To: design
From: engineering manager
Subject: kick-off, radio-controlled drainpipe submarine

Our pond and pool hobby customers want a small underwater drone with a camera: a radio-controlled submarine that looks built from household drain fittings. They launch it by hand and repair it at home, so pipe joints should follow the 40 mm and 100 mm drain pipe that merchants stock. We expect to build ten a year.

What it must do:
- Work in fresh water to 3 m deep, sealed to IP68, under control all the way down.
- Cruise for one hour on a 12 V supply, drawing no more than 35 W at full speed, and reach 0.4 m/s.
- Dive, climb and turn on command, and come up by itself if power or signal is lost.
- Carry 0.1 kg of lamp, camera or instrument at the bow.
- Fit a crate 420 × 320 × 340 mm with the aerial off, and weigh no more than 6.5 kg.
- Withstand 4 N of thrust on each propulsion mount, and 100 N when somebody leans a hand on a propulsion unit.
- Let the owner switch on, charge and reach the electronics without tools.

Owners keep their 41 MHz four-channel transmitters, which mix the steering. Chargers end in a 5.5 × 2.1 mm plug.

The making cost should stay under €1,800 each, with no more than €500 spent on tooling for the whole product.

We have lathes, mills, saws, a paint booth, a vacuum former and a welding bench. Outside firms do moulding, casting, sheet work, grinding, circuit boards, rubber and printing in plastic or metal.

---

**Just lighter than water**

The memo wants a craft that dives on command and surfaces when anything fails. So it must always float a little, and power must hold it down. I set the reserve buoyancy at 50 g, about 0.5 N.

Three ways of diving come to mind. A piston tank gives true hovering, but if it jams full the craft stays down. A third, vertical thruster needs a tunnel for a 35 mm propeller through a hull of 98 mm bore, just where battery and board must slide. Tilting the two side thrusters costs one servo and a cross shaft, sealed where it leaves the hull on each side. I take that, and accept that the craft can't hover: it holds depth only while it moves.

Each thruster has a 35 mm propeller on a size 370 motor. At 5,700 rpm, with a thrust coefficient of 0.18, thrust is 0.18 × 1000 × 95² × 0.035⁴ = 2.4 N. At 45° the pair press down with 2 × 2.4 × sin 45° = 3.4 N, seven times the reserve. With 18 mm of pitch the ideal torque is 2.4 × 0.018 / 2π = 7 mN·m, or some 11 with 60% efficiency. The motor is rated at 12 and peaks at 30, so it drives directly, but that leaves little for the lip seal's drag. The board holds each motor to 1 A, about 12 mN·m, so drag beyond about 1 mN·m costs thrust; it must be measured before release.

**A tee with its fittings grown in**

The hull is a swept drain tee, 106 mm outside with 4 mm walls. The run holds battery and control board. The upright tower holds switch and charging socket at its top, under a cap that unscrews. At 3 m the pressure is 0.03 MPa, so the hoop stress is only 0.03 × 53 / 4 = 0.4 MPa. Seals matter more than walls.

A bought PVC tee is cheap, but rails, ledges, bosses, hooks and lamp pillars would all have to be jigged and glued inside. A mould of our own would break the €500 limit by itself. So the tee is printed in PA12 with those features in one piece. Sintered nylon is porous, so it is dipped in epoxy before painting. The skid tees and elbows go the same way. The skids' straight runs are sawn PVC pipe, and the collars and caps are turned PVC.

Tower, bow and stern get the same bonded collar with an M92 × 2 thread. One gauge and one size of O-ring then serve three caps. The ring is 91 × 2 and seals radially: groove 91.3 mm, bore 94.7 mm, so 1.7 mm of room for a 2 mm cord, or 15% squeeze. The squeeze doesn't depend on how hard the owner tightens the cap. A face seal would, and bare hands vary.

The domes are vacuum-formed, acrylic on the tower and polycarbonate at the bow, which takes the knocks. The camera's pupil sits in the centre of the bow dome, so rays cross the dome square.

**Weight low and wide**

The craft displaces about 5.7 litres by estimate, so it needs over 2 kg of ballast. Inside the hull, that 0.29 litres of steel wouldn't fit below the tray. I put most of it in two skids, 118 mm outboard and 64 mm below the hull's axis. They reach 144 mm out, past the propeller tips at 94.5 mm, and so guard them too. Each holds a steel rod 34.9 mm across and 121 mm long, 0.91 kg, of stock bar. A flat bar of 0.26 kg lies on the hull floor. Three 5 mm steel discs behind each rod, 38 g apiece, trim the float. A 0.1 kg payload replaces two or three of them. Foam fills nearly all the remaining room in the skids. A leak in one finds only 20-odd cm³ to fill, about half the reserve, so it doesn't sink the craft. The struts are 40 mm drain pipe.

**Swinging the thrusters**

One 6 mm stainless shaft crosses the hull in two bronze bushes and carries a hub and thruster at each end. The thrust lines cross the shaft's axis, so thrust asks no torque of the servo. In air, about 0.25 kg at no more than 10 mm off the axis asks 0.25 × 9.81 × 0.01 = 0.025 N·m, plus seal and lead drag. A standard servo gives 0.5 N·m, with a 0.9 peak.

The servo can't sit on the shaft line: it needs 10 mm below the axis, and the battery's top is 7.9 mm below. So it stands in the tower, and an equal-crank linkage, 20 mm cranks and a 50 mm link, brings the motion down outboard of the battery. The servo is held to ±45°, and a lug on each hub stops at ±50°. Deck, servo and linkage form one unit. The deck is 85 mm long, so it passes the tower's collar, about 89.8 mm across its thread crests.

A hand leaning on a thruster is the worst load. From thruster axis to bush edge is 29.8 mm, so 100 N gives 2.98 N·m and 143 MPa in the plain 5.96 mm shaft. Common stainless, with some 240 MPa yield, would bear that, but not the 400 MPa or so at the crank's cross hole when the thrusters are tilted. So the shaft is 17-4PH stainless bar, aged to H1150, with 725 MPa yield.

The pods are turned aluminium, which passes motor heat to the water. A grease-packed bronze stern tube carries the shaft close to the propeller, behind a lip seal. Each pod lies in a printed hub, held by two cable ties and located by a 2 mm dowel. Cutting the two ties frees the pod from its hub.

**One tray, out through the stern**

Battery and control board share a 60 mm wide PVC tray. Its lower corners run 43.9 mm from the hull's axis, and the collar's thread crests stand at about 44.9 mm, so it just passes. A thumb screw locks it. The leads hang in loops over a bar in the stern, so the tray draws out about 110 mm with everything plugged in. The motor leads are the only cables that flex in use. Each hangs outside in a 145 mm loop and enters the hull through a squeezed rubber packing.

I buy motors, propellers, servo, radio receiver, ring lamp, camera, ten-cell NiMH pack, seals and fasteners. A low-voltage cut-off protects the pack in the closed hull. It charges with the tower cap off, which lets gas escape.

Assembly starts with keel weight, tower sleeve, collars and bushes bonded into the tee; the shaft lines up its own bushes while they set. The tilt drive goes down the tower, then come shaft seals, thrusters, skids, aerial, lamp, shelf and tray. The caps close, and the owner or builder blows into a port in the stern cap under water to find leaks. Ballast goes in last, when the true weight is known.

**Against the memo**

- 3 m, IP68: to be tested, by the leak port and then at depth.
- Control to 3 m: to be tested. The 290 mm whip stands outside the hull for this.
- One hour: 2.5 Ah at an estimated 2 A cruise is 1.25 h; to be tested.
- 35 W: motors 24, lamp 3, the 5 V loads about 7, so 34 W; to be tested.
- 0.4 m/s: with 0.038 m² of frontal area and a drag coefficient of 1.2, 4.8 N gives about 0.46 m/s; to be tested.
- Dive, climb, turn, surface alone: 3.4 N against 0.5 N. The float is under 1% of the weight, so each craft must be trimmed; to be tested.
- 0.1 kg payload: two or three discs come out for it, and foam slices ahead of the rods move them aft to level the craft; the trim is to be tested.
- Crate: met, 377 × 288 × 306 mm with the aerial off, in 420 × 320 × 340 mm.
- 6.5 kg: about 5.65 kg by estimate; to be weighed.
- 4 N thrust: 1.7 times the expected 2.4 N; dowel and hub to be tested.
- 100 N hand: by these sums the shaft holds at every tilt. Its worst place is the crank's cross hole, which turns into the bending as the thrusters tilt: with the hand on the starboard one, on the 50° stop, it sees up to about 400 MPa, against 725 MPa yield, a margin of 1.8. A hand on the pod's front end, 30 mm ahead of the shaft, makes 3 N·m, which overpowers the servo and lands on the stop lug. All this, the ties and the printed hub are to be tested.
- No tools for switch, charging and electronics: met, by hand-turned caps and the thumb screw, but only ashore: afloat, just the tops of the tower dome and the whip are out of the water.
- Transmitter and charger: met, with a 41 MHz four-channel receiver and a 5.5 × 2.1 mm socket.
- Pipe sizes: met by the 40 mm struts and 100 mm hull joints, missed by the skid tubes. These are 44 mm outside and 40 mm inside, so stock 40 mm pipe can't replace them. Skid tee and elbow need 40 mm sockets there, and the rods must become slimmer than that pipe's 34 mm bore.
- Cost and tooling: not costed. Both must be before release, against €1,800 and €500, with the formers for the two domes counted as tooling. Printed fittings, one shared cap thread and stock bar serve them, and there is no injection mould.

design.py (build123d, millimetres) builds the pieces and their assembly, and ends with product, the parts list, where each made piece names the folder of its shop programs. Its other words: bodies: what moves as one, the first standing still; joins: how the copies of a body hold; joints: a tree, each at 0 in the pose drawn; stops: copies that meet at the end of a range; loops: pins that close a linkage; cables: drawn only; order: each copy with the way it comes from, and how far; show: about six seconds of the product at work; yearly: how many are made in a year; spec: the ratings, loads, sizes and flows of such a product; drives: what moves each axis; tools: tool points with their payload. Part 1 of 3:

FILE: design.py
"""A radio-controlled drainpipe submarine. X is forward, Y to port, Z up; hull sizes count from where the hull's and the tower's axes cross."""

import math

from build123d import *


GLUE_PLAY = 0.5  # on the diameter of a pipe joint, filled by the epoxy
SEAT_PLAY = 0.4  # on the diameter of a bush in its printed seat
BOND_LINE = 0.1
LEAD = 0.5  # lead-in chamfer
M3_CLEAR, M3_CORE, WASHER = 3.4, 2.5, 0.5
PILOT_D, PILOT_DEPTH = 2.3, 10  # for 2.9 mm thread-forming screws

# Hull tee: a swept drain tee, printed at this lot size where the fitting is moulded PVC
HULL_D, BRANCH_D, SOCKET_D, HULL_WALL = 106, 105, 110, 4
STERN_X, SOCKET_X, BOW_X = -127, -63, 132
SWEEP_R, BRANCH_TOP = 75, 97
SEAM_X, SEAM = -SOCKET_X, 0.35  # the fine line where the bow socket begins
SPIGOT_D, SPIGOT_LENGTH = 100, 18  # DN 100 drain spigot
HULL_BORE = HULL_D - 2 * HULL_WALL
FIN_FROM, FIN_TO, FIN_WIDTH, FIN_TOP = -102, -46, 14, 66

# Tower, access collars and caps
SLEEVE_LENGTH, SLEEVE_BORE = 64, 93
COLLAR_D, COLLAR_FLANGE = 113, 6
CAP_D, CAP_FLANGE, CAP_EDGE_R = 116, 8, 3
CAP_THREAD, CAP_PITCH, CAP_SPIGOT = 92, 2, 16  # M92 x 2
CAP_NECK_D, CAP_NECK, CAP_RELIEF_D, CAP_RELIEF = 94.5, 5.2, 89, 3.15
CAP_RING, CAP_CORD, CAP_SEAL_D, CAP_SEAL_DEPTH = 91, 2, 94.7, 5.5  # a radial seal, squeezed 15 % however tight the cap is; it drags 0.8 N m greased, 2.5 dry
CAP_GROOVE_D, CAP_GROOVE, CAP_GROOVE_AT = 91.3, 2.65, 1.2
TOWER_CAP_BORE, TOWER_STEP_D, TOWER_CAP_HEIGHT, TOWER_DOME_SEAT = 74, 103, 14, 10
BOW_RING_BORE, BOW_RING_HEIGHT, BOW_DOME_SEAT, BOW_FLARE_D = 85, 12, 8, 95
STERN_CAP_BORE, STERN_CAP_WALL = 82, 6
SLEEVE_TOP = BRANCH_TOP + SLEEVE_LENGTH
TOWER_SEAT, BOW_SEAT, STERN_SEAT = SLEEVE_TOP + COLLAR_FLANGE, BOW_X + COLLAR_FLANGE, STERN_X - COLLAR_FLANGE

# Domes, bedded in elastic sealant
DOME_SHEET, DOME_WALL, DOME_DRAFT = 5, 2, 3
TOWER_DOME_D, TOWER_DOME_SKIRT, TOWER_DOME_SOCKET = 80, 1, 81.4
BOW_DOME_D, BOW_DOME_SKIRT, BOW_DOME_SOCKET = 100, 9, 102.2

# Leak-test plug and aerial
SMALL_CORD, SMALL_GLAND = 1.5, 1.15  # O-rings under the plug and the aerial base
STUD_THREAD, STUD_PITCH, STUD_LENGTH, STUD_RELIEF_D, STUD_RELIEF, STUD_GLAND_D = 6, 1, 14, 4.6, 2, 10  # M6, on each of them
PORT_SEAT, PORT_LENGTH, PORT_FLANGE_D, PORT_FLANGE = 10, 9, 13, 3  # a bonded bush under each
PLUG_HEAD_D, PLUG_HEAD = 14, 5
AERIAL_X, AERIAL_Z = -63, FIN_TOP + PORT_FLANGE
AERIAL_HEAD_D, AERIAL_HEAD, AERIAL_NECK_D, AERIAL_HEIGHT = 12, 5, 5, 14
WHIP_HOLE, AERIAL_CUP = 1.6, 4
WHIP_D, WHIP_LENGTH, WHIP_SUNK, WHIP_SLEEVE_D = 1.5, 290, 8, 2.5

# Skids; lengths on a strut count from the skid's axis
SKID_Y, SKID_DROP, STRUT_ANGLE = 118, 64, 20
FORE_STRUT_X, AFT_STRUT_X, ELBOW_R = 91, -105, 34
PIPE_D, PIPE_WALL = 40, 3  # DN 40 drain pipe
FITTING_D, STRUT_SOCKET_D, SKID_TUBE_D = 45, 46, 44
SKID_TEE_AFT, SKID_TEE_FORE = -134, -11
SKID_BORE, ELBOW_BORE, SKID_SPIGOT, SKID_SOCKET = 35.6, 32, 33, 12
STRUT_FROM, STRUT_SOCKET_TO, STRUT_TO, SADDLE_LENGTH, SADDLE_SPIGOT = 40, 64, 73, 36, 15
SKID_SLEEVE_D, SKID_SLEEVE_LENGTH = 48, 24
SKID_CAP_D, SKID_CAP_LENGTH = 52, 14
SKID_THREAD, SKID_PITCH, SKID_THREAD_END, SKID_CAP_DEPTH = 44, 1.5, 9, 11.5  # M44 x 1.5
SKID_RING, SKID_CORD, SKID_GROOVE, SKID_SEAL_D = 41, 2, 2.65, 44.2  # O-ring 41 x 2
BALLAST_D, BALLAST_LENGTH = 34.925, 121  # 1 3/8 inch bar; the craft floats level with 50 g of reserve, which a seventh of its thrust holds down
TRIM_DISC, TRIM_DISCS = 5, 3  # 38 g each, behind each rod; a payload takes the place of its weight in discs, and foam slices ahead of the rods level it
KEEL_WIDTH, KEEL_HEIGHT, KEEL_FROM, KEEL_TO, KEEL_FLOOR = 41.275, 7.938, -8, 92, -43.5  # 1 5/8 x 5/16 inch bar
FOAM_D, FOAM_SQUEEZE = 35, 1.5
ELBOW_X = FORE_STRUT_X - ELBOW_R
SKID_CAP_X = SKID_TEE_AFT - SKID_SLEEVE_LENGTH
BALLAST_X = ELBOW_X - BALLAST_LENGTH
FOAM_X = BALLAST_X - TRIM_DISCS * TRIM_DISC
FOAM_LENGTH = FOAM_X - (SKID_CAP_X - SKID_CAP_DEPTH) + FOAM_SQUEEZE
SADDLE_END = STRUT_TO - SADDLE_SPIGOT
TEE_FOAM_LENGTH = SADDLE_END - FOAM_D / 2
SKID_MIDDLE = (SKID_CAP_X + ELBOW_X) / 2
SKID_RAKE = math.degrees(math.asin((SKID_CAP_D - FITTING_D) / 2 / (ELBOW_X - SKID_CAP_X)))  # caps and elbows both rest on the floor
AXIS_Z = SKID_DROP + (SKID_CAP_D + FITTING_D) / 4

# Tilt shaft
TILT_X, TILT_Z, TILT_RANGE = -7, 6, 45
BOSS_D, BOSS_Y = 36, 54
BOSS_RECESS, BOSS_BACK_Y, BOSS_INNER_D, BOSS_INNER_Y = 6, 44, 20, 37
STOP_ANGLE, LUG_ANGLE, LUG_R, LUG_PLAY = 50, 60, 13.5, 0.5  # a lug on each hub ends its swing in the boss
SHAFT_BORE, SHAFT_D, SHAFT_END, SHAFT_FLAT, FLAT_LENGTH = 6, 5.96, 62.5, 2, 8
BUSH_D, BUSH_LENGTH, BUSH_FLANGE_D, BUSH_FLANGE = 12, 12, 16, 1
BUSH_GLAND_D, BUSH_GLAND = 8.4, 2  # open to the outside: its O-ring 6 x 1.5 goes on after the shaft, and is renewed from there
BUSH_BED = 0.2  # room under its flange for the hull's sealer and the epoxy
THRUST_WASHER, END_PLAY = (12, 6.1, 0.5), 0.1  # between each hub and its bush, which locate the shaft
SHIM = (12, 6.1, 0.5)  # DIN 988, picked at each end from none to 1 mm, to leave that play and to line the crank up with its link
BUSH_SEAT_Y = BOSS_Y - BOSS_RECESS
BUSH_Y = BUSH_SEAT_Y + BUSH_BED
BUSH_FACE = BUSH_Y + BUSH_FLANGE

# Thrusters
POD_Y, POD_D, POD_TAIL, POD_MOUTH, POD_TAIL_WALL = 77, 28, -20.5, 23, 4.5
POD_BAND_D, POD_BAND_FROM = 30, 11
POD_BORE, POD_THREAD, POD_PITCH, POD_THREAD_LENGTH, POD_RELIEF = 24.5, 26, 1, 7.5, 1.6  # M26 x 1
POD_RING, POD_SEAL_D, POD_SEAL_DEPTH, NOSE_GROOVE = 24, 26.4, 2.2, 2  # O-ring 24 x 1.5
TAIL_BOSS_D, TAIL_BOSS, TAIL_TIP_D, TAIL_LENGTH = 9.8, 6, 8, 10
NOSE_RIM, NOSE_LENGTH, NOSE_TIP_D, NOSE_SPIGOT, NOSE_BORE, NOSE_FLOOR = 1.5, 3.5, 20, 7, 19, -2.5
GLAND_FLATS, GLAND_HEIGHT, GLAND_LENGTH = 8, 8, 6  # M6 x 1 cable gland; when it is slack, the nose turns and slides on the lead
MOTOR_D, MOTOR_LENGTH, MOTOR_BOSS_D, MOTOR_BOSS, MOTOR_HOLES = 24.4, 31, 6.4, 1.6, 17  # size 370 can motor
MOTOR_SHAFT_D, MOTOR_SHAFT_LENGTH, MOTOR_FLAT, MOTOR_FLAT_LENGTH = 2, 10.5, 0.75, 8
ARMATURE_D, MOTOR_TERMINALS, MOTOR_SCREW_CLEAR = 16, 14, 3.2
SCREW_RING, SCREW_CORD, SCREW_GLAND_D, SCREW_GLAND = 3, 1, 5.3, 0.8  # an O-ring 3 x 1 under each motor screw, squeezed 20 % when its flange seats on the pod
DOWEL_D, DOWEL_LENGTH, DOWEL_SUNK, DOWEL_SEAT, DOWEL_HOLE = 2, 8, 4, 1.98, 2.1  # pressed into the pod's tail wall, it carries thrust and torque to the hub
LIP_SEAL_D, LIP_SEAL, RUNNING_GAP = 8, 2, 0.5  # rotary lip seal 4 x 8 x 2
TUBE_SEAT, TUBE_D, TUBE_END = 6, 5.95, -40  # the stern tube, which carries the shaft close to the propeller
TUBE_BORE, TUBE_BEARING, TUBE_GREASE_D, TUBE_FLANGE = 4, 6, 4.4, 1  # packed with grease from its bearing to the seal
COUPLING_D, COUPLING_HEAD, COUPLING_JOURNAL_D, COUPLING_CONE, COUPLING_END, COUPLING_BORE_DEPTH = 7, 4, 3.96, 1.5, -52, 9.5
PROP_D, PROP_PITCH, PROP_BLADES, PROP_HUB_D, PROP_HUB, PROP_X = 35, 18, 3, 7, 9, -45
PROP_THREAD, PROP_THREAD_PITCH, PROP_NUT = 3, 0.5, 1.5  # M3 model-boat propeller; the thread passes inside the seal's lip
HUB_D, HUB_Y, HUB_LENGTH = 34, 55.5, 15
HUB_PLAY, HUB_SPIGOT_D = 0.1, 14  # all round the shaft and its flat
HUB_SET_BACK = 0.6  # its D stays clear of the shaft's shoulder, so that the screw alone places it
HUB_SCREW_AT, HUB_SCREW_SEAT, HUB_SCREW_CLEAR, HUB_SCREW_HEAD = 4, 8, 3.1, 5.9  # an M3 screw through hub and shaft
TIE_X, TIE_WIDTH, TIE_THICK, TIE_BEND_R, TIE_BEND_AT, TIE_BRIDGE = 6, 2.5, 1, 8, 10, 12
NIPPLE_X, NIPPLE_Y = 42, 53.5
NIPPLE_FLANGE_D, NIPPLE_FLANGE = 12, 3.5
SPOUT_ROOT_D, SPOUT_TIP_D, SPOUT_R, SPOUT_AFT = 7, 5, 7, 40  # the lead's elbow, bonded into the tightened nipple, points down and so many degrees aft
SPOUT_SPIGOT, SPOUT_BORE, SPOUT_MOUTH_D = 2, 2.8, 3.4
NIPPLE_THREAD_END, NIPPLE_STUD, NIPPLE_RAM_D = 8.5, 10.5, 4.7  # its end squeezes the packing round the lead
NIPPLE_TAKE_UP = 1  # free travel under its flange: it tightens on the packing, never on the bush
CABLE_BUSH_LENGTH, PACKING_D, PACKING, PACKING_SQUEEZED = 12, 5, 4, 3.5
LEAD_D, CORE_D, LEAD_HOLE, LEAD_BEND_R = 2.2, 0.8, 2.5, 9  # the motor's round high-flex lead: two fine-stranded cores of 0.2 mm2 in a polyurethane sheath
LOOP_X, LOOP_Z, LOOP_R = 50, -25, 20  # 145 mm of it hang between gland and elbow, and bend no tighter than R16.5, 7.5 diameters, at any tilt
HOOK_XS, HOOK_Y, HOOK_Z, HOOK_WIDTH, HOOK_WALL, HOOK_LIP = (80, 18, -30), 34, -14, 6, 3, 8  # they keep the leads off the tray and the crank
BRIDGE_X, BRIDGE_Z, BRIDGE_D, FOLD_X = -93, 26, 6, -54  # the leads hang over this bar in a loop, and follow the tray until its plugs are outside
NIPPLE_SEAT_Y = NIPPLE_Y - PORT_FLANGE
PACKING_FLOOR = PORT_FLANGE - NIPPLE_STUD - PACKING_SQUEEZED
CABLE_BUSH_FLANGE = PORT_FLANGE - NIPPLE_TAKE_UP
CABLE_BUSH_THREAD_END = CABLE_BUSH_FLANGE - NIPPLE_STUD + LEAD
SPOUT_Y = NIPPLE_Y + NIPPLE_FLANGE
MOTOR_FACE = POD_TAIL + POD_TAIL_WALL
DOWEL_X, DOWEL_PROUD = POD_TAIL + POD_TAIL_WALL / 2, DOWEL_LENGTH - DOWEL_SUNK
COUPLING_X = MOTOR_FACE - MOTOR_BOSS - 0.4
TUBE_X = COUPLING_X - COUPLING_HEAD - RUNNING_GAP - LIP_SEAL
TUBE_LENGTH, COUPLING_LENGTH = TUBE_X - TUBE_END, COUPLING_X - COUPLING_END
COUPLING_JOURNAL_END = COUPLING_X - TUBE_END + RUNNING_GAP
HUB_SPIGOT = HUB_Y - BUSH_FACE - THRUST_WASHER[2] - END_PLAY - SHIM[2]

# Tilt servo and its parallel crank
LEDGE_Y, LEDGE_FROM, DECK_Z = 34, 18, 28
SHEET, BEND_R = 3.04, 4  # deck and bracket
DECK_WIDTH, DECK_LENGTH, DECK_SCREW_Y = 18, 85, 38
DECK_NOTCH, DECK_NOTCH_WIDTH = 3.5, 9  # the link passes it by 2.9 when the thrusters are on their stops
BRACKET_Y, BRACKET_WIDTH, BRACKET_FOOT, BRACKET_HOLES = -5, 31, 28, (15, 23)
SERVO_LENGTH, SERVO_WIDTH, SERVO_BELOW, SERVO_ABOVE, SERVO_TABS, SERVO_TAB = 40.5, 20, 27, 10, 54, 2.5  # standard servo
SERVO_HOLES, SERVO_OFFSET, SERVO_Z = (10, 48), 10, 66
CRANK_R, CRANK_WIDTH, CRANK_THICK, HORN_FACE, HORN_THICK = 20, 9, 6, 16.5, 4
FORK_HALF, FORK_TOP, FORK_DEPTH, FORK_R, FORK_PLAY, FORK_SIDE_PLAY, FORK_THREAD = 6.5, 7.5, 4.3, 2, 0.06, 0.25, 11  # the crank's fork drops over the shaft
LINK_EYE, LINK_WIDTH, LINK_THICK = 5, 9, 1.9
JOURNAL_D, JOURNAL, LINK_SPACER_D, LINK_SPACER, LINK_BUSH_BORE = 4.94, 2.2, 8, 1.3, 3.1
SERVO_WINDOW = SERVO_WIDTH + 0.5, SERVO_LENGTH + 0.5
DECK_TOP = DECK_Z + SHEET
BRACKET_HEIGHT = SERVO_Z + SERVO_HOLES[1] / 2 + 5 - DECK_TOP
HORN_Z = SERVO_Z - SERVO_OFFSET
LINK_LENGTH = HORN_Z - TILT_Z
HORN_Y = BRACKET_Y - HORN_FACE
LINK_Y = HORN_Y - LINK_SPACER - JOURNAL / 2
CRANK_Y = HORN_Y - 2 * LINK_SPACER - JOURNAL  # outboard of the link, so that the battery passes both at every tilt
CRANK_MIDDLE = CRANK_Y - CRANK_THICK / 2

# Tower shelf
POST_D, POST_Y, POST_THREAD_DEPTH = 7.938, 30, 7  # 5/16 inch bar
SHELF_D, SHELF_Z, PLATE = 71, 174, 3
SWITCH_AT, SWITCH_CUTOUT = (-9, -18.5), (19.2, 13)
BEACON_AT, BEACON_D, BEACON_HOLDER_D, BEACON_HOLDER, BEACON_SHANK_D = (-12, 3), 10, 14, 10, 8
BEACON_SEAT_D, BEACON_RIM, BEACON_LEGS_D = 11.1, 2, 4
RECEIVER_AT, RECEIVER = (7, 6), (21, 32, 12)
SHELF_HOLE_AT, SHELF_HOLE_D = (-21, 17), 9  # cable way
JACK_AT, JACK_THREAD, JACK_HOLE = (-26, -3), 8, 8.2  # charging socket 5.5 x 2.1, M8 x 1
RECORDER_AT, RECORDER = (17, 0), (25, 25, 6)  # under the shelf, with its card facing forward
POST_LENGTH = SHELF_Z - DECK_TOP
SHELF_TOP = SHELF_Z + PLATE

# Bow lamp and camera
PILLAR_D, PILLAR_Y, PILLAR_FROM, PILLAR_WEB, HOLDER_X = 9, 35, 93, 20, 138
HOLDER_D, HOLDER_FLANGE, HOLDER_LENGTH, HOLDER_BORE = 82, 8, 19.5, 47  # solid steel: it cools the lamp and trims the bow
HOLDER_FLOOR, HOLDER_LEAD_Y, HOLDER_LEAD_D = 3.5, -16, 10  # the lamp's plug passes this hole
LAMP_D, LAMP_RIM, LAMP_LENGTH, LAMP_WALL = 50, 2.5, 11, 1.3  # a ring lamp round the camera
LAMP_BORE, LED_D, LED_LENGTH, LED_RINGS = 12, 5, 8.6, ((18.5, 18), (11.5, 12))  # radius and count of each ring of LEDs
LAMP_THREAD, LAMP_PITCH, LAMP_THREAD_LENGTH, LAMP_RELIEF_D, LAMP_RELIEF = 54, 1, 5.5, 52.4, 2  # M54 x 1
LAMP_RING_D, LAMP_RING_LENGTH, LAMP_RING_LIP, LAMP_APERTURE = 58, 9, 1.5, 47
CAMERA_D, CAMERA_LENGTH, CAMERA_BARREL, CAMERA_SEAT, CAMERA_BOSS_D, CAMERA_SCREW = 10, 30, 26, 10.1, 18, 4
CAMERA_PUPIL = 2  # behind the lens's front; it lies in the dome's centre, so every ray meets the dome square and none is bent
LAMP_X = HOLDER_X + HOLDER_LENGTH
BOW_DOME_X = BOW_SEAT + BOW_DOME_SEAT + BOND_LINE + BOW_DOME_SKIRT
CAMERA_X = BOW_DOME_X + CAMERA_PUPIL - CAMERA_BARREL
CAMERA_BOSS = HOLDER_X - CAMERA_X

# Equipment tray
TRAY_FROM, TRAY_TO, TRAY_WIDTH, TRAY_Z = -116, 109, 60, -32
RAIL_FROM, RAIL_Y, RAIL_LIP, RAIL_PLAY, RAIL_HEADROOM = -107, 28, 3, 0.4, 0.6
RAIL_MOUTH, TRAY_CORNER_R = (10, 3, 1.5), 5  # the mouth's length, and its flare sideways and upright
LOCK_X, LOCK_Z, LOCK_PIN_D, LOCK_CLEAR, LOCK_HEAD_D, LOCK_HEAD = -100, -35.5, 6, 6.6, 11, 6  # its boss lets the battery's strap pass
LOCK_THREAD, LOCK_PITCH, LOCK_LENGTH, LOCK_RELIEF_D, LOCK_RELIEF = 4, 0.7, 8, 3, 2
INSERT_SEAT, INSERT_LENGTH = 5, 8  # M4 heat-set insert
FINGER_HOLE = (-110, 24, 6)  # X, length, width
BATTERY_X, BATTERY_LENGTH, CELL_D = 49, 102, 14.5  # ten AA cells, two long: three side by side and two nested on them
BATTERY_STOP, STOP_PLAY = (5, 24, 13), 0.1  # one stands in a slot of the tray at each end of the pack
STRAP_WIDTH, STRAP_THICK, STRAP_SLOT = 16, 2, (22, 4)
BOARD_X, BOARD, BOARD_CORNER_R, BOARD_HOLES, BOARD_HOLE_D, SPACER_D, SPACER = -52, (82, 52, 1.6), 2, (74, 44), 3.2, 6, 6
DESICCANT_Z, DESICCANT = 22, (28, 22, 7)  # inside the stern cap
PROBE_XS, PROBE = (-70, 103), (20, 10, 3)  # one across the bilge well aft of the keel weight and one just ahead of it: at any trim a leak wets one of them
PROBE_WAY_X, PROBE_WAY, PROBE_FINGER = -50, 12, 8  # the aft one's lead is laid into an open notch in the port rail, behind a finger that keeps it off the tray
SOCKETS = {  # middle of each plug on the board, whose X points aft so that fuse and battery plug lie by the stern cap
    "battery": (30, 15), "switch": (34, -13), "charger": (26, -21), "starboard motor": (16, 21), "port motor": (16, -21), "recorder": (6, 21),
    "lamp": (-2, 20), "servo": (-11, 21), "receiver": (-24, 21), "beacon": (-11, -21), "bow leak": (-20, -21), "leak": (-28, -21)}
TRAY_TOP = TRAY_Z + PLATE
BATTERY_WIDTH, BATTERY_HEIGHT = 3 * CELL_D, CELL_D * (1 + math.cos(math.radians(30)))
BATTERY_STOP_XS = [BATTERY_X + end * ((BATTERY_LENGTH + BATTERY_STOP[0]) / 2 + 2 * STOP_PLAY) for end in (-1, 1)]
BOARD_Z = TRAY_TOP + SPACER
LOCK_PIN = TRAY_TOP - LOCK_Z
FLOOR_Z = KEEL_FLOOR - 3.5

UP, DOWN, FORE, AFT, PORT, STARBOARD = (0, 0, 1), (0, 0, -1), (1, 0, 0), (-1, 0, 0), (0, 1, 0), (0, -1, 0)
SIDES = (-1, 1)  # starboard, port; the port thruster and skid mirror the starboard ones
BASE, TOP = (Align.CENTER, Align.CENTER, Align.MIN), (Align.CENTER, Align.CENTER, Align.MAX)


def half(*corners):
    """Half section of a round piece through (diameter, z) corners; (d, z, c) is chamfered, (d, z, r, "R") rounded."""
    with BuildSketch(Plane.XZ) as section:
        with BuildLine():
            Polyline([(d / 2, z) for d, z, *_ in corners], close=True)
        make_face()
        for d, z, *edge in corners:
            if edge:
                (fillet if edge[1:] else chamfer)(section.vertices().sort_by_distance((d / 2, z, 0))[0], edge[0])
    return section.sketch


def skid_plane(x, side):
    """A plane on a skid's axis: X runs along the skid, Y up its struts."""
    roll = STRUT_ANGLE if side < 0 else 180 - STRUT_ANGLE
    return Plane(Pos(SKID_MIDDLE, side * SKID_Y, -SKID_DROP) * Rot(0, SKID_RAKE, 0) * Pos(x - SKID_MIDDLE, 0, 0) * Rot(roll, 0, 0))


def strut_plane(x, side, along):
    skid = skid_plane(x, side)
    return Plane(skid.origin + skid.y_dir * along, x_dir=skid.x_dir, z_dir=skid.y_dir)


def side_plane(x, y, z, side):
    """A plane on one flank: Z outboard, Y down."""
    return Plane((x, side * y, z), x_dir=(side, 0, 0), z_dir=(0, side, 0))


def sector(radius, angle):
    """A sector that is centred on Y."""
    with BuildSketch() as wedge:
        with BuildLine():
            rim = CenterArc((0, 0), radius, 90 - angle / 2, angle)
            Polyline(rim @ 1, (0, 0), rim @ 0)
        make_face()
    return wedge.sketch


def bush_seat(diameter, depth, recess_d=0):
    """What is cut away for a bonded bush: its seat below z = 0, and the recess for its flange above."""
    seat = diameter + SEAT_PLAY
    recess = [(recess_d, BOSS_RECESS), (recess_d, 0)] if recess_d else []
    with BuildPart() as room:
        revolve(half((0, BOSS_RECESS if recess_d else 0), *recess, (seat + 2 * LEAD, 0), (seat, -LEAD), (seat, -depth), (0, -depth)), Axis.Z)
    return room.part


# ---------------------------------------------------------------- hull

def swept_branch(diameter):
    with BuildPart() as branch:
        with BuildSketch(Plane.XY.offset(SWEEP_R)) as section:
            Circle(diameter / 2)
        revolve(axis=Axis((SWEEP_R, 0, SWEEP_R), STARBOARD), revolution_arc=90)
        extrude(section.sketch.faces()[0], BRANCH_TOP - SWEEP_R, dir=UP)
    return branch.part


def bow_seam():
    """What is cut away for the fine line round the hull and over the branch's sweep."""
    with BuildPart() as seam:
        with Locations(Plane.YZ.offset(SEAM_X)):
            Cylinder(SWEEP_R, 2 * SEAM)
            Cylinder(HULL_D / 2 - SEAM, 2 * SEAM, mode=Mode.SUBTRACT)
        add(swept_branch(BRANCH_D - 2 * SEAM), mode=Mode.SUBTRACT)
    return seam.part


def hull_skin():
    """The tee's outside, solid."""
    with BuildPart() as skin:
        revolve(Rot(0, 90, 0) * half((0, STERN_X), (SOCKET_D, STERN_X, LEAD), (SOCKET_D, SOCKET_X, LEAD), (HULL_D, SOCKET_X), (HULL_D, BOW_X), (0, BOW_X)), Axis.X)
        add(swept_branch(BRANCH_D))
        add(bow_seam(), mode=Mode.SUBTRACT)
        with BuildSketch(Plane.XY.offset(FIN_TOP)):
            with Locations(((FIN_FROM + FIN_TO) / 2, 0)):
                RectangleRounded(FIN_TO - FIN_FROM, FIN_WIDTH, 2)
        extrude(amount=HULL_BORE / 2 - FIN_TOP)
        for side in SIDES:
            with Locations(side_plane(TILT_X, BOSS_Y, TILT_Z, side)):
                Cylinder(BOSS_D / 2, 15, align=TOP)
            spigot_d = PIPE_D - 2 * PIPE_WALL - GLUE_PLAY
            for x in (FORE_STRUT_X, AFT_STRUT_X):
                saddle = strut_plane(x, side, STRUT_TO)
                revolve(saddle * half((0, -SADDLE_SPIGOT), (spigot_d, -SADDLE_SPIGOT, 1), (spigot_d, 0),
                                      (PIPE_D, 0), (PIPE_D, SADDLE_LENGTH), (0, SADDLE_LENGTH)), Axis(saddle.origin, saddle.z_dir))
    return skin.part


def hull_fittings():
    """Rails, ledges, bosses, hooks and webs that stand inside the tee."""
    groove, (run, sideways, upright) = (TRAY_WIDTH + 2 * RAIL_PLAY, PLATE + RAIL_HEADROOM), RAIL_MOUTH
    with BuildPart() as fittings:
        with BuildSketch(Plane.YZ.offset(RAIL_FROM)):
            with Locations((RAIL_Y, TRAY_Z - RAIL_LIP)):
                Rectangle(20, groove[1] + 2 * RAIL_LIP, align=Align.MIN)
            mirror(about=Plane.YZ)
        extrude(amount=TRAY_TO + 1 + RAIL_LIP - RAIL_FROM)
        for x, flare in ((RAIL_FROM, 2), (RAIL_FROM + run, 0), (TRAY_TO + 1, 0)):
            with BuildSketch(Plane.YZ.offset(x)):
                with Locations((0, TRAY_Z + groove[1] / 2)):
                    Rectangle(groove[0] + flare * sideways, groove[1] + flare * upright)
        loft(ruled=True, mode=Mode.SUBTRACT)
        with Locations((PROBE_WAY_X - PROBE_WAY / 2, RAIL_Y, TRAY_Z)):
            Box(PROBE_WAY, 20, 20, align=(Align.MIN, Align.MIN, Align.CENTER), mode=Mode.SUBTRACT)
            Box(PROBE_FINGER, RAIL_LIP, RAIL_LIP, align=(Align.MIN, Align.MIN, Align.MAX))
        with Locations(Plane((BRIDGE_X, 0, BRIDGE_Z), z_dir=PORT)):
            Cylinder(BRIDGE_D / 2, HULL_BORE)
        for x in HOOK_XS:
            with BuildSketch(Plane.YZ.offset(x)):
                with Locations((HOOK_Y, HOOK_Z - HOOK_WALL)):
                    Rectangle(20, HOOK_WALL, align=Align.MIN)
                    Rectangle(HOOK_WALL, HOOK_WALL + HOOK_LIP, align=Align.MIN)
                mirror(about=Plane.YZ)
            extrude(amount=HOOK_WIDTH / 2, both=True)
        with Locations(((KEEL_FROM + KEEL_TO) / 2 - 1.5, 0, KEEL_FLOOR + 2)):
            Box(KEEL_TO - KEEL_FROM + 3, HULL_BORE / 2 + 8, 12, align=TOP)
        with Locations(((KEEL_FROM + KEEL_TO) / 2 + 1, 0, KEEL_FLOOR)):
            Box(KEEL_TO - KEEL_FROM + 2, KEEL_WIDTH + 2 * RAIL_PLAY, 4, align=BASE, mode=Mode.SUBTRACT)
        with Locations(*[(x, 0, FLOOR_Z) for x in PROBE_XS]):
            Box(PROBE[1] + 4, HULL_BORE / 2 - 8, 5, align=TOP)
        with Locations((LOCK_X, 0, LOCK_Z)):
            Cylinder(5.5, 20, align=TOP)
            Cylinder(INSERT_SEAT / 2, INSERT_LENGTH + 1, align=TOP, mode=Mode.SUBTRACT)
        for side in SIDES:
            with Locations(side_plane(TILT_X, BOSS_INNER_Y, TILT_Z, side)):
                Cylinder(BOSS_INNER_D / 2, 10, align=BASE)
            with Locations(side_plane(TILT_X, BOSS_BACK_Y, TILT_Z, side)):
                Cylinder(BOSS_D / 2, 10, align=BASE)
            with Locations(side_plane(NIPPLE_X, NIPPLE_SEAT_Y - CABLE_BUSH_LENGTH, TILT_Z, side)):
                Cylinder(PORT_SEAT / 2 + HULL_WALL, CABLE_BUSH_LENGTH, align=BASE)
            with Locations((TILT_X, side * (LEDGE_Y + 9), LEDGE_FROM)):
                Box(DECK_WIDTH + 6, 18, DECK_Z + 2 - LEDGE_FROM, align=BASE)
            with Locations((PILLAR_FROM + PILLAR_WEB / 2, side * (PILLAR_Y + 8), 0)):
                Box(PILLAR_WEB, 16, PILLAR_D - 2)
        with BuildSketch(Plane((TILT_X, 0, DECK_Z))):
            SlotOverall(DECK_LENGTH + 2 * RAIL_PLAY, DECK_WIDTH + 2 * RAIL_PLAY, rotation=90)
        extrude(amount=3, mode=Mode.SUBTRACT)
        with BuildSketch(Plane((TILT_X, 0, DECK_Z))):
            with GridLocations(1, 2 * DECK_SCREW_Y, 1, 2):
                Circle(PILOT_D / 2)
        extrude(amount=-8, mode=Mode.SUBTRACT)
    return fittings.part


def hull_room():
    with BuildPart() as room:
        with Locations(Plane.YZ.offset(STERN_X)):
            Cylinder(HULL_BORE / 2, BOW_X - STERN_X, align=BASE)
        add(swept_branch(BRANCH_D - 2 * HULL_WALL))
        for mouth in (Plane((STERN_X, 0, 0), z_dir=AFT), Plane((BOW_X, 0, 0), z_dir=FORE), Plane.XY.offset(BRANCH_TOP)):
            socket, depth = SPIGOT_D + GLUE_PLAY, SPIGOT_LENGTH + 0.5
            revolve(mouth * half((0, 0), (socket + 2 * LEAD, 0), (socket, -LEAD), (socket, -depth), (0, -depth)), Axis(mouth.origin, mouth.z_dir))
        add(hull_fittings(), mode=Mode.SUBTRACT)
    return room.part


def make_hull_tee():
    with BuildPart() as tee:
        add(hull_skin())
        add(hull_room(), mode=Mode.SUBTRACT)
        with BuildSketch(Plane.YZ.offset(HOLDER_X)):
            with GridLocations(2 * PILLAR_Y, 1, 2, 1):
                Circle(PILLAR_D / 2)
        extrude(amount=PILLAR_FROM - HOLDER_X)
        with Locations(Plane.YZ.offset(HOLDER_X)):
            with GridLocations(2 * PILLAR_Y, 1, 2, 1):
                Cylinder(PILOT_D / 2, PILOT_DEPTH, align=TOP, mode=Mode.SUBTRACT)
        with Locations((AERIAL_X, 0, FIN_TOP)):
            add(bush_seat(PORT_SEAT, FIN_TOP - HULL_BORE / 2 + 1), mode=Mode.SUBTRACT)
        for side in SIDES:
            bearing = side_plane(TILT_X, BUSH_SEAT_Y, TILT_Z, side)
            add(bearing * bush_seat(BUSH_D, BUSH_LENGTH, BUSH_FLANGE_D + 1), mode=Mode.SUBTRACT)
            extrude(bearing * sector(LUG_R + LUG_PLAY, LUG_ANGLE + 2 * STOP_ANGLE), BOSS_RECESS, dir=bearing.z_dir, mode=Mode.SUBTRACT)
            add(side_plane(NIPPLE_X, NIPPLE_SEAT_Y, TILT_Z, side) * bush_seat(PORT_SEAT, CABLE_BUSH_LENGTH + 1, PORT_FLANGE_D + 1), mode=Mode.SUBTRACT)
    return tee.part


def make_tower_sleeve():
    socket = SPIGOT_D + GLUE_PLAY
    with BuildPart() as sleeve:
        revolve(half((SLEEVE_BORE, -SPIGOT_LENGTH, LEAD), (SPIGOT_D, -SPIGOT_LENGTH, 1), (SPIGOT_D, 0), (SOCKET_D, 0, LEAD), (SOCKET_D, SLEEVE_LENGTH, LEAD),
                     (socket, SLEEVE_LENGTH, LEAD), (socket, 9), (SLEEVE_BORE, 4)), Axis.Z)
    return sleeve.part


def make_access_collar():
    floor = COLLAR_FLANGE - CAP_SEAL_DEPTH
    with BuildPart() as collar:
        revolve(half((CAP_THREAD, -SPIGOT_LENGTH), (SPIGOT_D, -SPIGOT_LENGTH, 1), (SPIGOT_D, 0), (COLLAR_D, 0, LEAD), (COLLAR_D, COLLAR_FLANGE, LEAD),
                     (CAP_SEAL_D + 2 * LEAD, COLLAR_FLANGE), (CAP_SEAL_D, COLLAR_FLANGE - CAP_GROOVE_AT), (CAP_SEAL_D, floor), (CAP_THREAD, floor, 0.3)), Axis.Z)
    return collar.part


def cap_spigot():
    """The threaded spigot and the grooved neck that the three caps share, from the tip up to the flange's seat at z = 0."""
    relief, groove = -CAP_NECK - CAP_RELIEF, -CAP_GROOVE_AT - CAP_GROOVE
    return [(CAP_THREAD, -CAP_SPIGOT, 1.3), (CAP_THREAD, relief), (CAP_RELIEF_D, relief), (CAP_RELIEF_D, -CAP_NECK), (CAP_NECK_D, -CAP_NECK, 0.3), (CAP_NECK_D, groove),
            (CAP_GROOVE_D, groove), (CAP_GROOVE_D, -CAP_GROOVE_AT), (CAP_NECK_D, -CAP_GROOVE_AT), (CAP_NECK_D, 0), (CAP_D, 0, 1)]


def make_tower_cap():
    with BuildPart() as cap:
        revolve(half((TOWER_CAP_BORE, -CAP_SPIGOT, LEAD), *cap_spigot(), (CAP_D, CAP_FLANGE - 1, CAP_EDGE_R, "R"), (TOWER_STEP_D + 2, CAP_FLANGE), (TOWER_STEP_D - 2, CAP_FLANGE + 2),
                     (TOWER_DOME_SOCKET + 4, TOWER_CAP_HEIGHT), (TOWER_DOME_SOCKET, TOWER_CAP_HEIGHT, LEAD), (TOWER_DOME_SOCKET, TOWER_DOME_SEAT), (TOWER_CAP_BORE, TOWER_DOME_SEAT)), Axis.Z)
    return cap.part


def make_bow_ring():
    with BuildPart() as ring:
        revolve(half((BOW_RING_BORE, -CAP_SPIGOT, LEAD), *cap_spigot(), (CAP_D, BOW_RING_HEIGHT - 5), (CAP_D - 7, BOW_RING_HEIGHT, CAP_EDGE_R, "R"), (BOW_DOME_SOCKET, BOW_RING_HEIGHT, LEAD),
                     (BOW_DOME_SOCKET, BOW_DOME_SEAT), (BOW_FLARE_D, BOW_DOME_SEAT), (BOW_RING_BORE, 2)), Axis.Z)
    return ring.part


def make_stern_cap():
    floor = CAP_FLANGE - STERN_CAP_WALL
    with BuildPart() as cap:
        revolve(half((STERN_CAP_BORE, -CAP_SPIGOT, LEAD), *cap_spigot(), (CAP_D, CAP_FLANGE, CAP_EDGE_R, "R"), (PORT_SEAT, CAP_FLANGE, LEAD),
                     (PORT_SEAT, floor), (STERN_CAP_BORE, floor, 1, "R")), Axis.Z)
    return cap.part


def dome_section(radius, skirt):
    """A hemisphere about z = 0 that runs out into a drafted skirt."""
    draft = math.radians(DOME_DRAFT)
    rim = radius / math.cos(draft) + skirt * math.tan(draft)
    with BuildSketch(Plane.XZ) as section:
        with BuildLine():
            crown = CenterArc((0, 0), radius, DOME_DRAFT, 90 - DOME_DRAFT)
            Polyline(crown @ 1, (0, -skirt), (rim, -skirt), crown @ 0)
        make_face()
    return section.sketch


def dome(diameter, skirt):
    with BuildPart() as shell:
        revolve(dome_section(diameter / 2, skirt), Axis.Z)
        revolve(dome_section(diameter / 2 - DOME_WALL, skirt), Axis.Z, mode=Mode.SUBTRACT)
    return shell.part


def make_tower_dome():
    return dome(TOWER_DOME_D, TOWER_DOME_SKIRT)


def make_bow_dome():
    return dome(BOW_DOME_D, BOW_DOME_SKIRT)


def stud():
    """A thread below z = 0, from the axis at its tip to the relief groove under the head."""
    return [(0, -STUD_LENGTH), (STUD_THREAD, -STUD_LENGTH, 0.7), (STUD_THREAD, -STUD_RELIEF), (STUD_RELIEF_D, -STUD_RELIEF), (STUD_RELIEF_D, 0)]


def make_gland_bush():
    gland = PORT_FLANGE - SMALL_GLAND
    with BuildPart() as port:
        revolve(half((STUD_THREAD, -PORT_LENGTH), (PORT_SEAT - 0.1, -PORT_LENGTH, LEAD), (PORT_SEAT - 0.1, 0), (PORT_FLANGE_D, 0), (PORT_FLANGE_D, PORT_FLANGE, LEAD),
                     (STUD_GLAND_D, PORT_FLANGE), (STUD_GLAND_D, gland), (STUD_THREAD, gland)), Axis.Z)
    return port.part


def make_test_plug():
    with BuildPart() as plug:
        revolve(half(*stud(), (PLUG_HEAD_D, 0, LEAD), (PLUG_HEAD_D, PLUG_HEAD, LEAD), (0, PLUG_HEAD)), Axis.Z)
    return plug.part


def make_aerial_base():
    with BuildPart() as base:
        revolve(half(*stud(), (AERIAL_HEAD_D, 0, 0.3), (AERIAL_HEAD_D, AERIAL_HEAD, LEAD), (AERIAL_NECK_D + 2, AERIAL_HEAD),
                     (AERIAL_NECK_D, AERIAL_HEIGHT), (0, AERIAL_HEIGHT)), Axis.Z)
        with Locations((0, 0, AERIAL_HEIGHT)):
            Hole(WHIP_HOLE / 2, WHIP_SUNK)
        with Locations((0, 0, -STUD_LENGTH)):
            Hole(WHIP_HOLE / 2, AERIAL_CUP)  # solder cup for the receiver's lead
    return base.part


def make_whip():
    with BuildPart() as whip:
        Cylinder(WHIP_D / 2, WHIP_LENGTH, align=BASE)
    return whip.part


def make_whip_sleeve():
    length = WHIP_LENGTH - WHIP_SUNK
    with BuildPart() as sleeve:
        Cylinder(WHIP_SLEEVE_D / 2, length, align=BASE)
        with Locations((0, 0, length)):
            Sphere(WHIP_SLEEVE_D)  # eye guard
        Cylinder(WHIP_D / 2, length, align=BASE, mode=Mode.SUBTRACT)
    return sleeve.part


# ---------------------------------------------------------------- skids

def strut_socket(start):
    """The socket for a strut, along Y from start."""
    socket = PIPE_D + GLUE_PLAY
    return Rot(-90, 0, 0) * half((ELBOW_BORE, start), (STRUT_SOCKET_D, start, LEAD), (STRUT_SOCKET_D, STRUT_SOCKET_TO, 1), (socket, STRUT_SOCKET_TO, LEAD), (socket, STRUT_FROM), (ELBOW_BORE, STRUT_FROM))


def make_skid_tee():
    aft, fore, spigot, socket = SKID_TEE_AFT - AFT_STRUT_X, SKID_TEE_FORE - AFT_STRUT_X, PIPE_D - GLUE_PLAY, PIPE_D + GLUE_PLAY
    with BuildPart() as tee:
        revolve(Rot(0, 90, 0) * half((0, aft), (FITTING_D, aft, LEAD), (FITTING_D, fore, LEAD), (spigot, fore),
                                     (spigot, fore + SKID_SPIGOT, LEAD), (0, fore + SKID_SPIGOT)), Axis.X)
        with Locations(Plane.XZ):
            Cylinder(SKID_TUBE_D / 2, ELBOW_R, align=TOP)
            Cylinder(ELBOW_BORE / 2, ELBOW_R, align=TOP, mode=Mode.SUBTRACT)
        revolve(strut_socket(ELBOW_R), Axis.Y)
        revolve(Rot(0, 90, 0) * half((0, aft), (socket + 2 * LEAD, aft), (socket, aft + LEAD), (socket, aft + SKID_SOCKET), (SKID_BORE, aft + SKID_SOCKET),
                                     (SKID_BORE, fore + SKID_SPIGOT), (0, fore + SKID_SPIGOT)), Axis.X, mode=Mode.SUBTRACT)
    return tee.part


def make_skid_elbow():
    spigot, tip = PIPE_D - GLUE_PLAY, -ELBOW_R - SKID_SPIGOT
    with BuildPart() as elbow:
        with BuildSketch(Plane.YZ.offset(-ELBOW_R)):
            Circle(FITTING_D / 2)
            Circle(ELBOW_BORE / 2, mode=Mode.SUBTRACT)
        revolve(axis=Axis((-ELBOW_R, ELBOW_R, 0), UP), revolution_arc=90)
        revolve(strut_socket(ELBOW_R), Axis.Y)
        revolve(Rot(0, 90, 0) * half((SKID_BORE, tip, LEAD), (spigot, tip, LEAD), (spigot, -ELBOW_R), (SKID_BORE, -ELBOW_R)), Axis.X)
    return elbow.part


def pipe(outside, bore, length):
    with BuildPart() as piece:
        with BuildSketch():
            Circle(outside / 2)
            if bore:
                Circle(bore / 2, mode=Mode.SUBTRACT)
        extrude(amount=length)
    return piece.part


def make_skid_tube():
    return pipe(SKID_TUBE_D, PIPE_D, ELBOW_X - SKID_TEE_FORE)


def make_skid_strut():
    return pipe(PIPE_D, PIPE_D - 2 * PIPE_WALL, STRUT_TO - STRUT_FROM)


def make_skid_sleeve():
    shoulder, tip = SKID_SLEEVE_LENGTH, SKID_SLEEVE_LENGTH + SKID_THREAD_END
    with BuildPart() as sleeve:
        revolve(half((SKID_BORE, 0.5 - SKID_SOCKET), (PIPE_D, 0.5 - SKID_SOCKET, LEAD), (PIPE_D, 0), (SKID_SLEEVE_D, 0, LEAD), (SKID_SLEEVE_D, shoulder, 0.3), (SKID_RING, shoulder),
                     (SKID_RING, shoulder + SKID_GROOVE), (SKID_THREAD, shoulder + SKID_GROOVE), (SKID_THREAD, tip, 1), (SKID_BORE, tip, LEAD)), Axis.Z)
    return sleeve.part


def make_skid_cap():
    with BuildPart() as cap:
        revolve(half((SKID_SEAL_D, 0, 0.4), (SKID_CAP_D, 0, LEAD), (SKID_CAP_D, SKID_CAP_LENGTH, 2, "R"), (0, SKID_CAP_LENGTH), (0, SKID_CAP_DEPTH), (SKID_SEAL_D, SKID_CAP_DEPTH),
                     (SKID_SEAL_D, SKID_THREAD_END), (SKID_THREAD, SKID_THREAD_END), (SKID_THREAD, SKID_GROOVE), (SKID_SEAL_D, SKID_GROOVE)), Axis.Z)
    return cap.part


def make_ballast_rod():
    return pipe(BALLAST_D, 0, BALLAST_LENGTH)


def make_trim_disc():
    return pipe(BALLAST_D, 0, TRIM_DISC)


def make_elbow_foam():
    """Foam cord as it lies in the elbow and its strut. With rod, spacer and tee foam it leaves a leak 20 cm3 to fill."""
    with BuildPart() as cord:
        with BuildSketch(Plane.YZ.offset(-ELBOW_R)):
            Circle(ELBOW_BORE / 2)
        revolve(axis=Axis((-ELBOW_R, ELBOW_R, 0), UP), revolution_arc=90)
        with Locations(Plane((0, ELBOW_R, 0), z_dir=PORT)):
            Cylinder(ELBOW_BORE / 2, SADDLE_END - ELBOW_R, align=BASE)
    return cord.part


def make_tee_foam():
    return pipe(ELBOW_BORE, 0, TEE_FOAM_LENGTH)


def make_ballast_spacer():
    return pipe(FOAM_D, 0, FOAM_LENGTH)


def block(length, width, height, radius=0):
    with BuildPart() as piece:
        Box(length, width, height, align=BASE)
        if radius:
            fillet(piece.edges().filter_by(Axis.Z), radius)
    return piece.part


def make_keel_weight():
    return block(KEEL_TO - KEEL_FROM, KEEL_WIDTH, KEEL_HEIGHT)


# ---------------------------------------------------------------- tilt drive

def round_shaft():
    with BuildPart() as bar:
        revolve(half((0, -SHAFT_END), (SHAFT_D, -SHAFT_END, 0.4), (SHAFT_D, SHAFT_END, 0.4), (0, SHAFT_END)), Axis.Z)
    return bar.part


def make_tilt_shaft():
    with BuildPart() as shaft:
        add(round_shaft())
        with Locations(*[(0, SHAFT_FLAT + 1, side * (SHAFT_END - FLAT_LENGTH / 2)) for side in SIDES]):
            Box(SHAFT_BORE, 2, FLAT_LENGTH, mode=Mode.SUBTRACT)
        with Locations(*[Plane((0, 0, side * (HUB_Y + HUB_SCREW_AT)), z_dir=PORT) for side in SIDES]):
            Cylinder(1.5, 2 * SHAFT_BORE, mode=Mode.SUBTRACT)
        with Locations((SHAFT_FLAT + 1, 0, CRANK_MIDDLE)):
            Box(2, SHAFT_BORE, CRANK_THICK + 2 * FORK_SIDE_PLAY, mode=Mode.SUBTRACT)
        with Locations(Plane((0, 0, CRANK_MIDDLE), z_dir=FORE)):
            Cylinder(HUB_SCREW_CLEAR / 2, 2 * SHAFT_BORE, mode=Mode.SUBTRACT)
    return shaft.part


def make_shaft_bush():
    floor = BUSH_FLANGE - BUSH_GLAND
    with BuildPart() as bush:
        revolve(half((SHAFT_BORE, -BUSH_LENGTH, 0.3), (BUSH_D, -BUSH_LENGTH, LEAD), (BUSH_D, 0), (BUSH_FLANGE_D, 0), (BUSH_FLANGE_D, BUSH_FLANGE, 0.3),
                     (BUSH_GLAND_D, BUSH_FLANGE, 0.4), (BUSH_GLAND_D, floor), (SHAFT_BORE, floor)), Axis.Z)
    return bush.part


def arm_outline(hub_d, end_d, length):
    """A tapered arm along X between two round ends."""
    lean = math.asin((hub_d - end_d) / 2 / length)
    a, b = (Vector(x + d / 2 * math.sin(lean), d / 2 * math.cos(lean)) for x, d in ((0, hub_d), (length, end_d)))
    with BuildSketch() as arm:
        with BuildLine():
            Line(a, b)
            ThreePointArc(b, (length + end_d / 2, 0), (b.X, -b.Y))
            Line((b.X, -b.Y), (a.X, -a.Y))
            ThreePointArc((a.X, -a.Y), (-hub_d / 2, 0), a)
        make_face()
    return arm.sketch

def make_tilt_crank():
    back, arm = SHAFT_D / 2 + FORK_PLAY, CRANK_WIDTH / 2
    with BuildPart() as crank:  # its screw draws the shaft's flat against the arm
        with BuildSketch() as outline:
            Polygon((-FORK_HALF, -arm), (-back, -arm), (-back, FORK_DEPTH), (SHAFT_FLAT, FORK_DEPTH), (SHAFT_FLAT, -arm), (CRANK_R, -arm), (CRANK_R, arm),
                    (2 * FORK_HALF, arm), (FORK_HALF, FORK_TOP), (-FORK_HALF, FORK_TOP), align=None)
            fillet(outline.vertices().filter_by(lambda v: v.Y > 0 and v.X < CRANK_R), FORK_R)
            fillet(outline.vertices().filter_by(lambda v: v.Y < 0 and v.X < CRANK_R), 1)
            with Locations((CRANK_R, 0)):
                Circle(arm)
        extrude(amount=CRANK_THICK)
        with Locations((CRANK_R, 0, CRANK_THICK)):
            Hole(1.5)
        with Locations(Plane((0, 0, CRANK_THICK / 2), z_dir=FORE)):
            Cylinder(M3_CLEAR / 2, FORK_HALF, align=TOP, mode=Mode.SUBTRACT)
            Cylinder(1.5, FORK_THREAD, align=BASE, mode=Mode.SUBTRACT)
            Cylinder(M3_CORE / 2, FORK_THREAD + 1.5, align=BASE, mode=Mode.SUBTRACT)
    return crank.part


def make_tilt_link():
    with BuildPart() as link:
        with BuildSketch():
            SlotCenterToCenter(LINK_LENGTH, LINK_WIDTH)
            with GridLocations(LINK_LENGTH, 1, 2, 1):
                Circle(LINK_EYE / 2, mode=Mode.SUBTRACT)
        extrude(amount=LINK_THICK)
    return link.part


def make_link_bush():
    top = LINK_SPACER + JOURNAL
    with BuildPart() as bush:
        revolve(half((LINK_BUSH_BORE, 0), (LINK_SPACER_D, 0), (LINK_SPACER_D, LINK_SPACER), (JOURNAL_D, LINK_SPACER), (JOURNAL_D, top, 0.2), (LINK_BUSH_BORE, top)), Axis.Z)
    return bush.part


def make_servo_deck():
    with BuildPart() as deck:
        with BuildSketch():
            SlotOverall(DECK_LENGTH, DECK_WIDTH, rotation=90)
            with Locations((DECK_WIDTH / 2, LINK_Y)):
                RectangleRounded(2 * DECK_NOTCH, DECK_NOTCH_WIDTH, 2, mode=Mode.SUBTRACT)
            with Locations(*[(0, side * y) for side in SIDES for y in (DECK_SCREW_Y, POST_Y)]):
                Circle(M3_CLEAR / 2, mode=Mode.SUBTRACT)
            with Locations(*[(0, BRACKET_Y + y) for y in BRACKET_HOLES]):
                Circle(1.5, mode=Mode.SUBTRACT)
        extrude(amount=SHEET)
    return deck.part


def make_servo_bracket():
    with BuildPart() as bracket:
        with BuildSketch(Plane.YZ) as angle:
            Polygon((0, 0), (BRACKET_FOOT, 0), (BRACKET_FOOT, SHEET), (SHEET, SHEET), (SHEET, BRACKET_HEIGHT), (0, BRACKET_HEIGHT), align=None)
            fillet(angle.vertices().sort_by_distance((SHEET, SHEET, 0))[0], BEND_R)
            fillet(angle.vertices().sort_by_distance((0, 0, 0))[0], BEND_R + SHEET)
        extrude(amount=BRACKET_WIDTH / 2, both=True)
        with BuildSketch(Plane.XZ):
            with Locations((0, SERVO_Z - DECK_TOP)):
                Rectangle(*SERVO_WINDOW)
                with GridLocations(*SERVO_HOLES, 2, 2):
                    Circle(1.5)
        extrude(amount=-SHEET, mode=Mode.SUBTRACT)
        with Locations(*[(0, y, SHEET) for y in BRACKET_HOLES]):
            Hole(M3_CLEAR / 2, SHEET)
    return bracket.part


def make_servo_case():
    """Origin on the output's axis, under the tabs."""
    with BuildPart() as case:
        with Locations((0, SERVO_OFFSET, -SERVO_BELOW)):
            Box(SERVO_WIDTH, SERVO_LENGTH, SERVO_BELOW + SERVO_ABOVE, align=BASE)
        fillet(case.edges().filter_by(Axis.Z), 1.5)
        with BuildSketch():
            with Locations((0, SERVO_OFFSET)):
                RectangleRounded(SERVO_WIDTH - 1, SERVO_TABS, 1.5)
                with GridLocations(*SERVO_HOLES, 2, 2):
                    Circle(2.1, mode=Mode.SUBTRACT)
        extrude(amount=SERVO_TAB)
        with Locations((0, 0, SERVO_ABOVE)):
            Hole(3.05, 6)
    return case.part


def make_servo_horn():
    with BuildPart() as horn:
        with Locations((0, 0, SERVO_ABOVE - 6)):
            Cylinder(3, 8, align=BASE)
        with Locations((0, 0, HORN_FACE)):
            Cylinder(5, 5.5, align=TOP)
            Cylinder(2.7, 1.2, align=BASE)
        extrude(Plane.XY.offset(HORN_FACE) * arm_outline(12, 7, CRANK_R), HORN_THICK, dir=DOWN)
        with Locations((CRANK_R, 0, HORN_FACE)):
            Hole(1.5, HORN_THICK)
    return horn.part


# ---------------------------------------------------------------- thrusters

def tie_outline(grow):
    """What a cable tie encloses: the pod, and the bridge in the hub below it."""
    return Plane.YZ * Rot(0, 0, -90) * arm_outline(POD_D + 2 * grow, 2 * (TIE_BEND_R + grow), TIE_BEND_AT)


def make_thruster_hub():
    pod_z, bore, step = POD_Y - HUB_Y, SHAFT_D + 2 * HUB_PLAY, SHAFT_END - FLAT_LENGTH + HUB_SET_BACK - HUB_Y
    with BuildPart() as hub:
        revolve(half((0, -HUB_SPIGOT), (HUB_SPIGOT_D, -HUB_SPIGOT), (HUB_SPIGOT_D, 0), (HUB_D, 0, 1, "R"), (HUB_D, HUB_LENGTH), (0, HUB_LENGTH)), Axis.Z)
        extrude(sector(LUG_R, LUG_ANGLE), HUB_SPIGOT, dir=DOWN)
        with BuildSketch(Plane.YZ.offset(TIE_X)) as tunnel:
            add(Pos(0, pod_z) * Plane.YZ.to_local_coords(tie_outline(TIE_THICK + 0.4)))
            add(Pos(0, pod_z) * (Plane.YZ.to_local_coords(tie_outline(0)) & Rectangle(TIE_BRIDGE, 3 * POD_D, mode=Mode.PRIVATE)), mode=Mode.SUBTRACT)
        for way in (tunnel.sketch, Pos(-2 * TIE_X, 0, 0) * tunnel.sketch):
            extrude(way, TIE_WIDTH / 2 + 0.3, both=True, mode=Mode.SUBTRACT)
        with Locations(Plane.YZ * Pos(0, pod_z)):
            Cylinder(POD_D / 2, HUB_D + 2, mode=Mode.SUBTRACT)
        revolve(half((0, -HUB_SPIGOT), (bore + 2 * LEAD, -HUB_SPIGOT), (bore, LEAD - HUB_SPIGOT), (bore, HUB_LENGTH), (0, HUB_LENGTH)), Axis.Z, mode=Mode.SUBTRACT)
        with Locations((0, SHAFT_FLAT + HUB_PLAY + 1, step)):  # the bore becomes a D for the shaft's flat
            Box(bore + 1, 2, FLAT_LENGTH - HUB_SET_BACK, align=BASE)
        with Locations(*[(side * (DOWEL_X - TILT_X), 0, pod_z - POD_D / 2 - DOWEL_PROUD - LEAD) for side in SIDES]):  # one for each flank
            Cylinder(DOWEL_HOLE / 2, DOWEL_LENGTH, align=BASE, mode=Mode.SUBTRACT)
        with Locations(Plane((0, HUB_SCREW_SEAT, HUB_SCREW_AT), z_dir=PORT)):
            Cylinder(HUB_SCREW_HEAD / 2, HUB_D / 2, align=BASE, mode=Mode.SUBTRACT)
            Cylinder(HUB_SCREW_CLEAR / 2, 2 * HUB_SCREW_SEAT + 1.5, align=TOP, mode=Mode.SUBTRACT)
    return hub.part


def make_cable_tie():
    with BuildPart() as tie:
        extrude(tie_outline(TIE_THICK), TIE_WIDTH / 2, both=True)
        with Locations((0, POD_D / 2 + 2, 0)):
            Box(4.5, 3.5, 4.5)
        extrude(tie_outline(0), TIE_WIDTH, both=True, mode=Mode.SUBTRACT)
    return tie.part


def make_thruster_pod():
    thread_end, tip, floor = POD_MOUTH - POD_THREAD_LENGTH, POD_TAIL - TAIL_LENGTH, TUBE_X - TUBE_FLANGE
    with BuildPart() as pod:
        revolve(half((TUBE_SEAT, tip), (TAIL_TIP_D, tip), (TAIL_BOSS_D, POD_TAIL - TAIL_BOSS), (TAIL_BOSS_D, POD_TAIL), (POD_D, POD_TAIL, 2, "R"), (POD_D, POD_BAND_FROM),
                     (POD_BAND_D, POD_BAND_FROM, 0.3), (POD_BAND_D, POD_MOUTH, 0.3), (POD_SEAL_D, POD_MOUTH, 0.3), (POD_SEAL_D, POD_MOUTH - POD_SEAL_DEPTH),
                     (POD_THREAD, POD_MOUTH - POD_SEAL_DEPTH), (POD_THREAD, thread_end), (POD_SEAL_D, thread_end), (POD_SEAL_D, thread_end - POD_RELIEF), (POD_BORE, thread_end - POD_RELIEF),
                     (POD_BORE, MOTOR_FACE), (LIP_SEAL_D, MOTOR_FACE, LEAD), (LIP_SEAL_D, floor), (TUBE_SEAT, floor)), Axis.Z)
        with Locations(Plane.XY.offset(POD_TAIL)):
            with GridLocations(MOTOR_HOLES, 1, 2, 1):
                Cylinder(MOTOR_SCREW_CLEAR / 2, POD_TAIL_WALL, align=BASE, mode=Mode.SUBTRACT)
                Cylinder(SCREW_GLAND_D / 2, SCREW_GLAND, align=BASE, mode=Mode.SUBTRACT)
        with Locations(Plane((0, POD_D / 2, DOWEL_X), z_dir=PORT)):  # blind
            Cylinder(DOWEL_SEAT / 2, DOWEL_SUNK + LEAD, align=TOP, mode=Mode.SUBTRACT)
    return pod.part


def make_stern_tube():
    flange_d, bearing = LIP_SEAL_D - 0.2, TUBE_LENGTH - TUBE_BEARING
    with BuildPart() as tube:
        revolve(half((TUBE_GREASE_D, 0), (flange_d, 0), (flange_d, TUBE_FLANGE), (TUBE_D, TUBE_FLANGE), (TUBE_D, TUBE_LENGTH, 0.4), (TUBE_BORE, TUBE_LENGTH),
                     (TUBE_BORE, bearing), (TUBE_GREASE_D, bearing)), Axis.Z)
    return tube.part


def make_lip_seal():
    """The lip points along +Z, at the water."""
    with BuildPart() as seal:
        revolve(half((TUBE_BORE + 0.4, 0), (LIP_SEAL_D, 0, 0.2), (LIP_SEAL_D, LIP_SEAL, 0.2), (LIP_SEAL_D - 1.6, LIP_SEAL), (LIP_SEAL_D - 1.6, 0.8), (TUBE_BORE + 1.2, 0.8),
                     (TUBE_BORE + 0.6, LIP_SEAL - 0.2), (TUBE_BORE - 0.3, LIP_SEAL - 0.4)), Axis.Z)
    return seal.part


def make_thruster_nose():
    with BuildPart() as nose:
        revolve(half((NOSE_BORE, -NOSE_SPIGOT), (POD_THREAD, -NOSE_SPIGOT, 0.7), (POD_THREAD, -NOSE_GROOVE), (POD_RING, -NOSE_GROOVE), (POD_RING, 0), (POD_BAND_D, 0, 0.3), (POD_BAND_D, NOSE_RIM),
                     (NOSE_TIP_D, NOSE_LENGTH), (STUD_THREAD, NOSE_LENGTH), (STUD_THREAD, NOSE_FLOOR), (NOSE_BORE, NOSE_FLOOR)), Axis.Z)
    return nose.part


def make_nose_gland():
    with BuildPart() as gland:
        revolve(half((0, -GLAND_LENGTH), (STUD_THREAD, -GLAND_LENGTH, LEAD), (STUD_THREAD, 0), (GLAND_FLATS - 1, 0), (GLAND_FLATS - 1, GLAND_HEIGHT, 1.2, "R"), (0, GLAND_HEIGHT)), Axis.Z)
        with BuildSketch(Plane.XY, Plane.XY.offset(GLAND_HEIGHT / 2)):  # body and cap nut
            RegularPolygon(GLAND_FLATS / 2, 6, major_radius=False)
        extrude(amount=2.5)
        Hole(LEAD_HOLE / 2)
    return gland.part
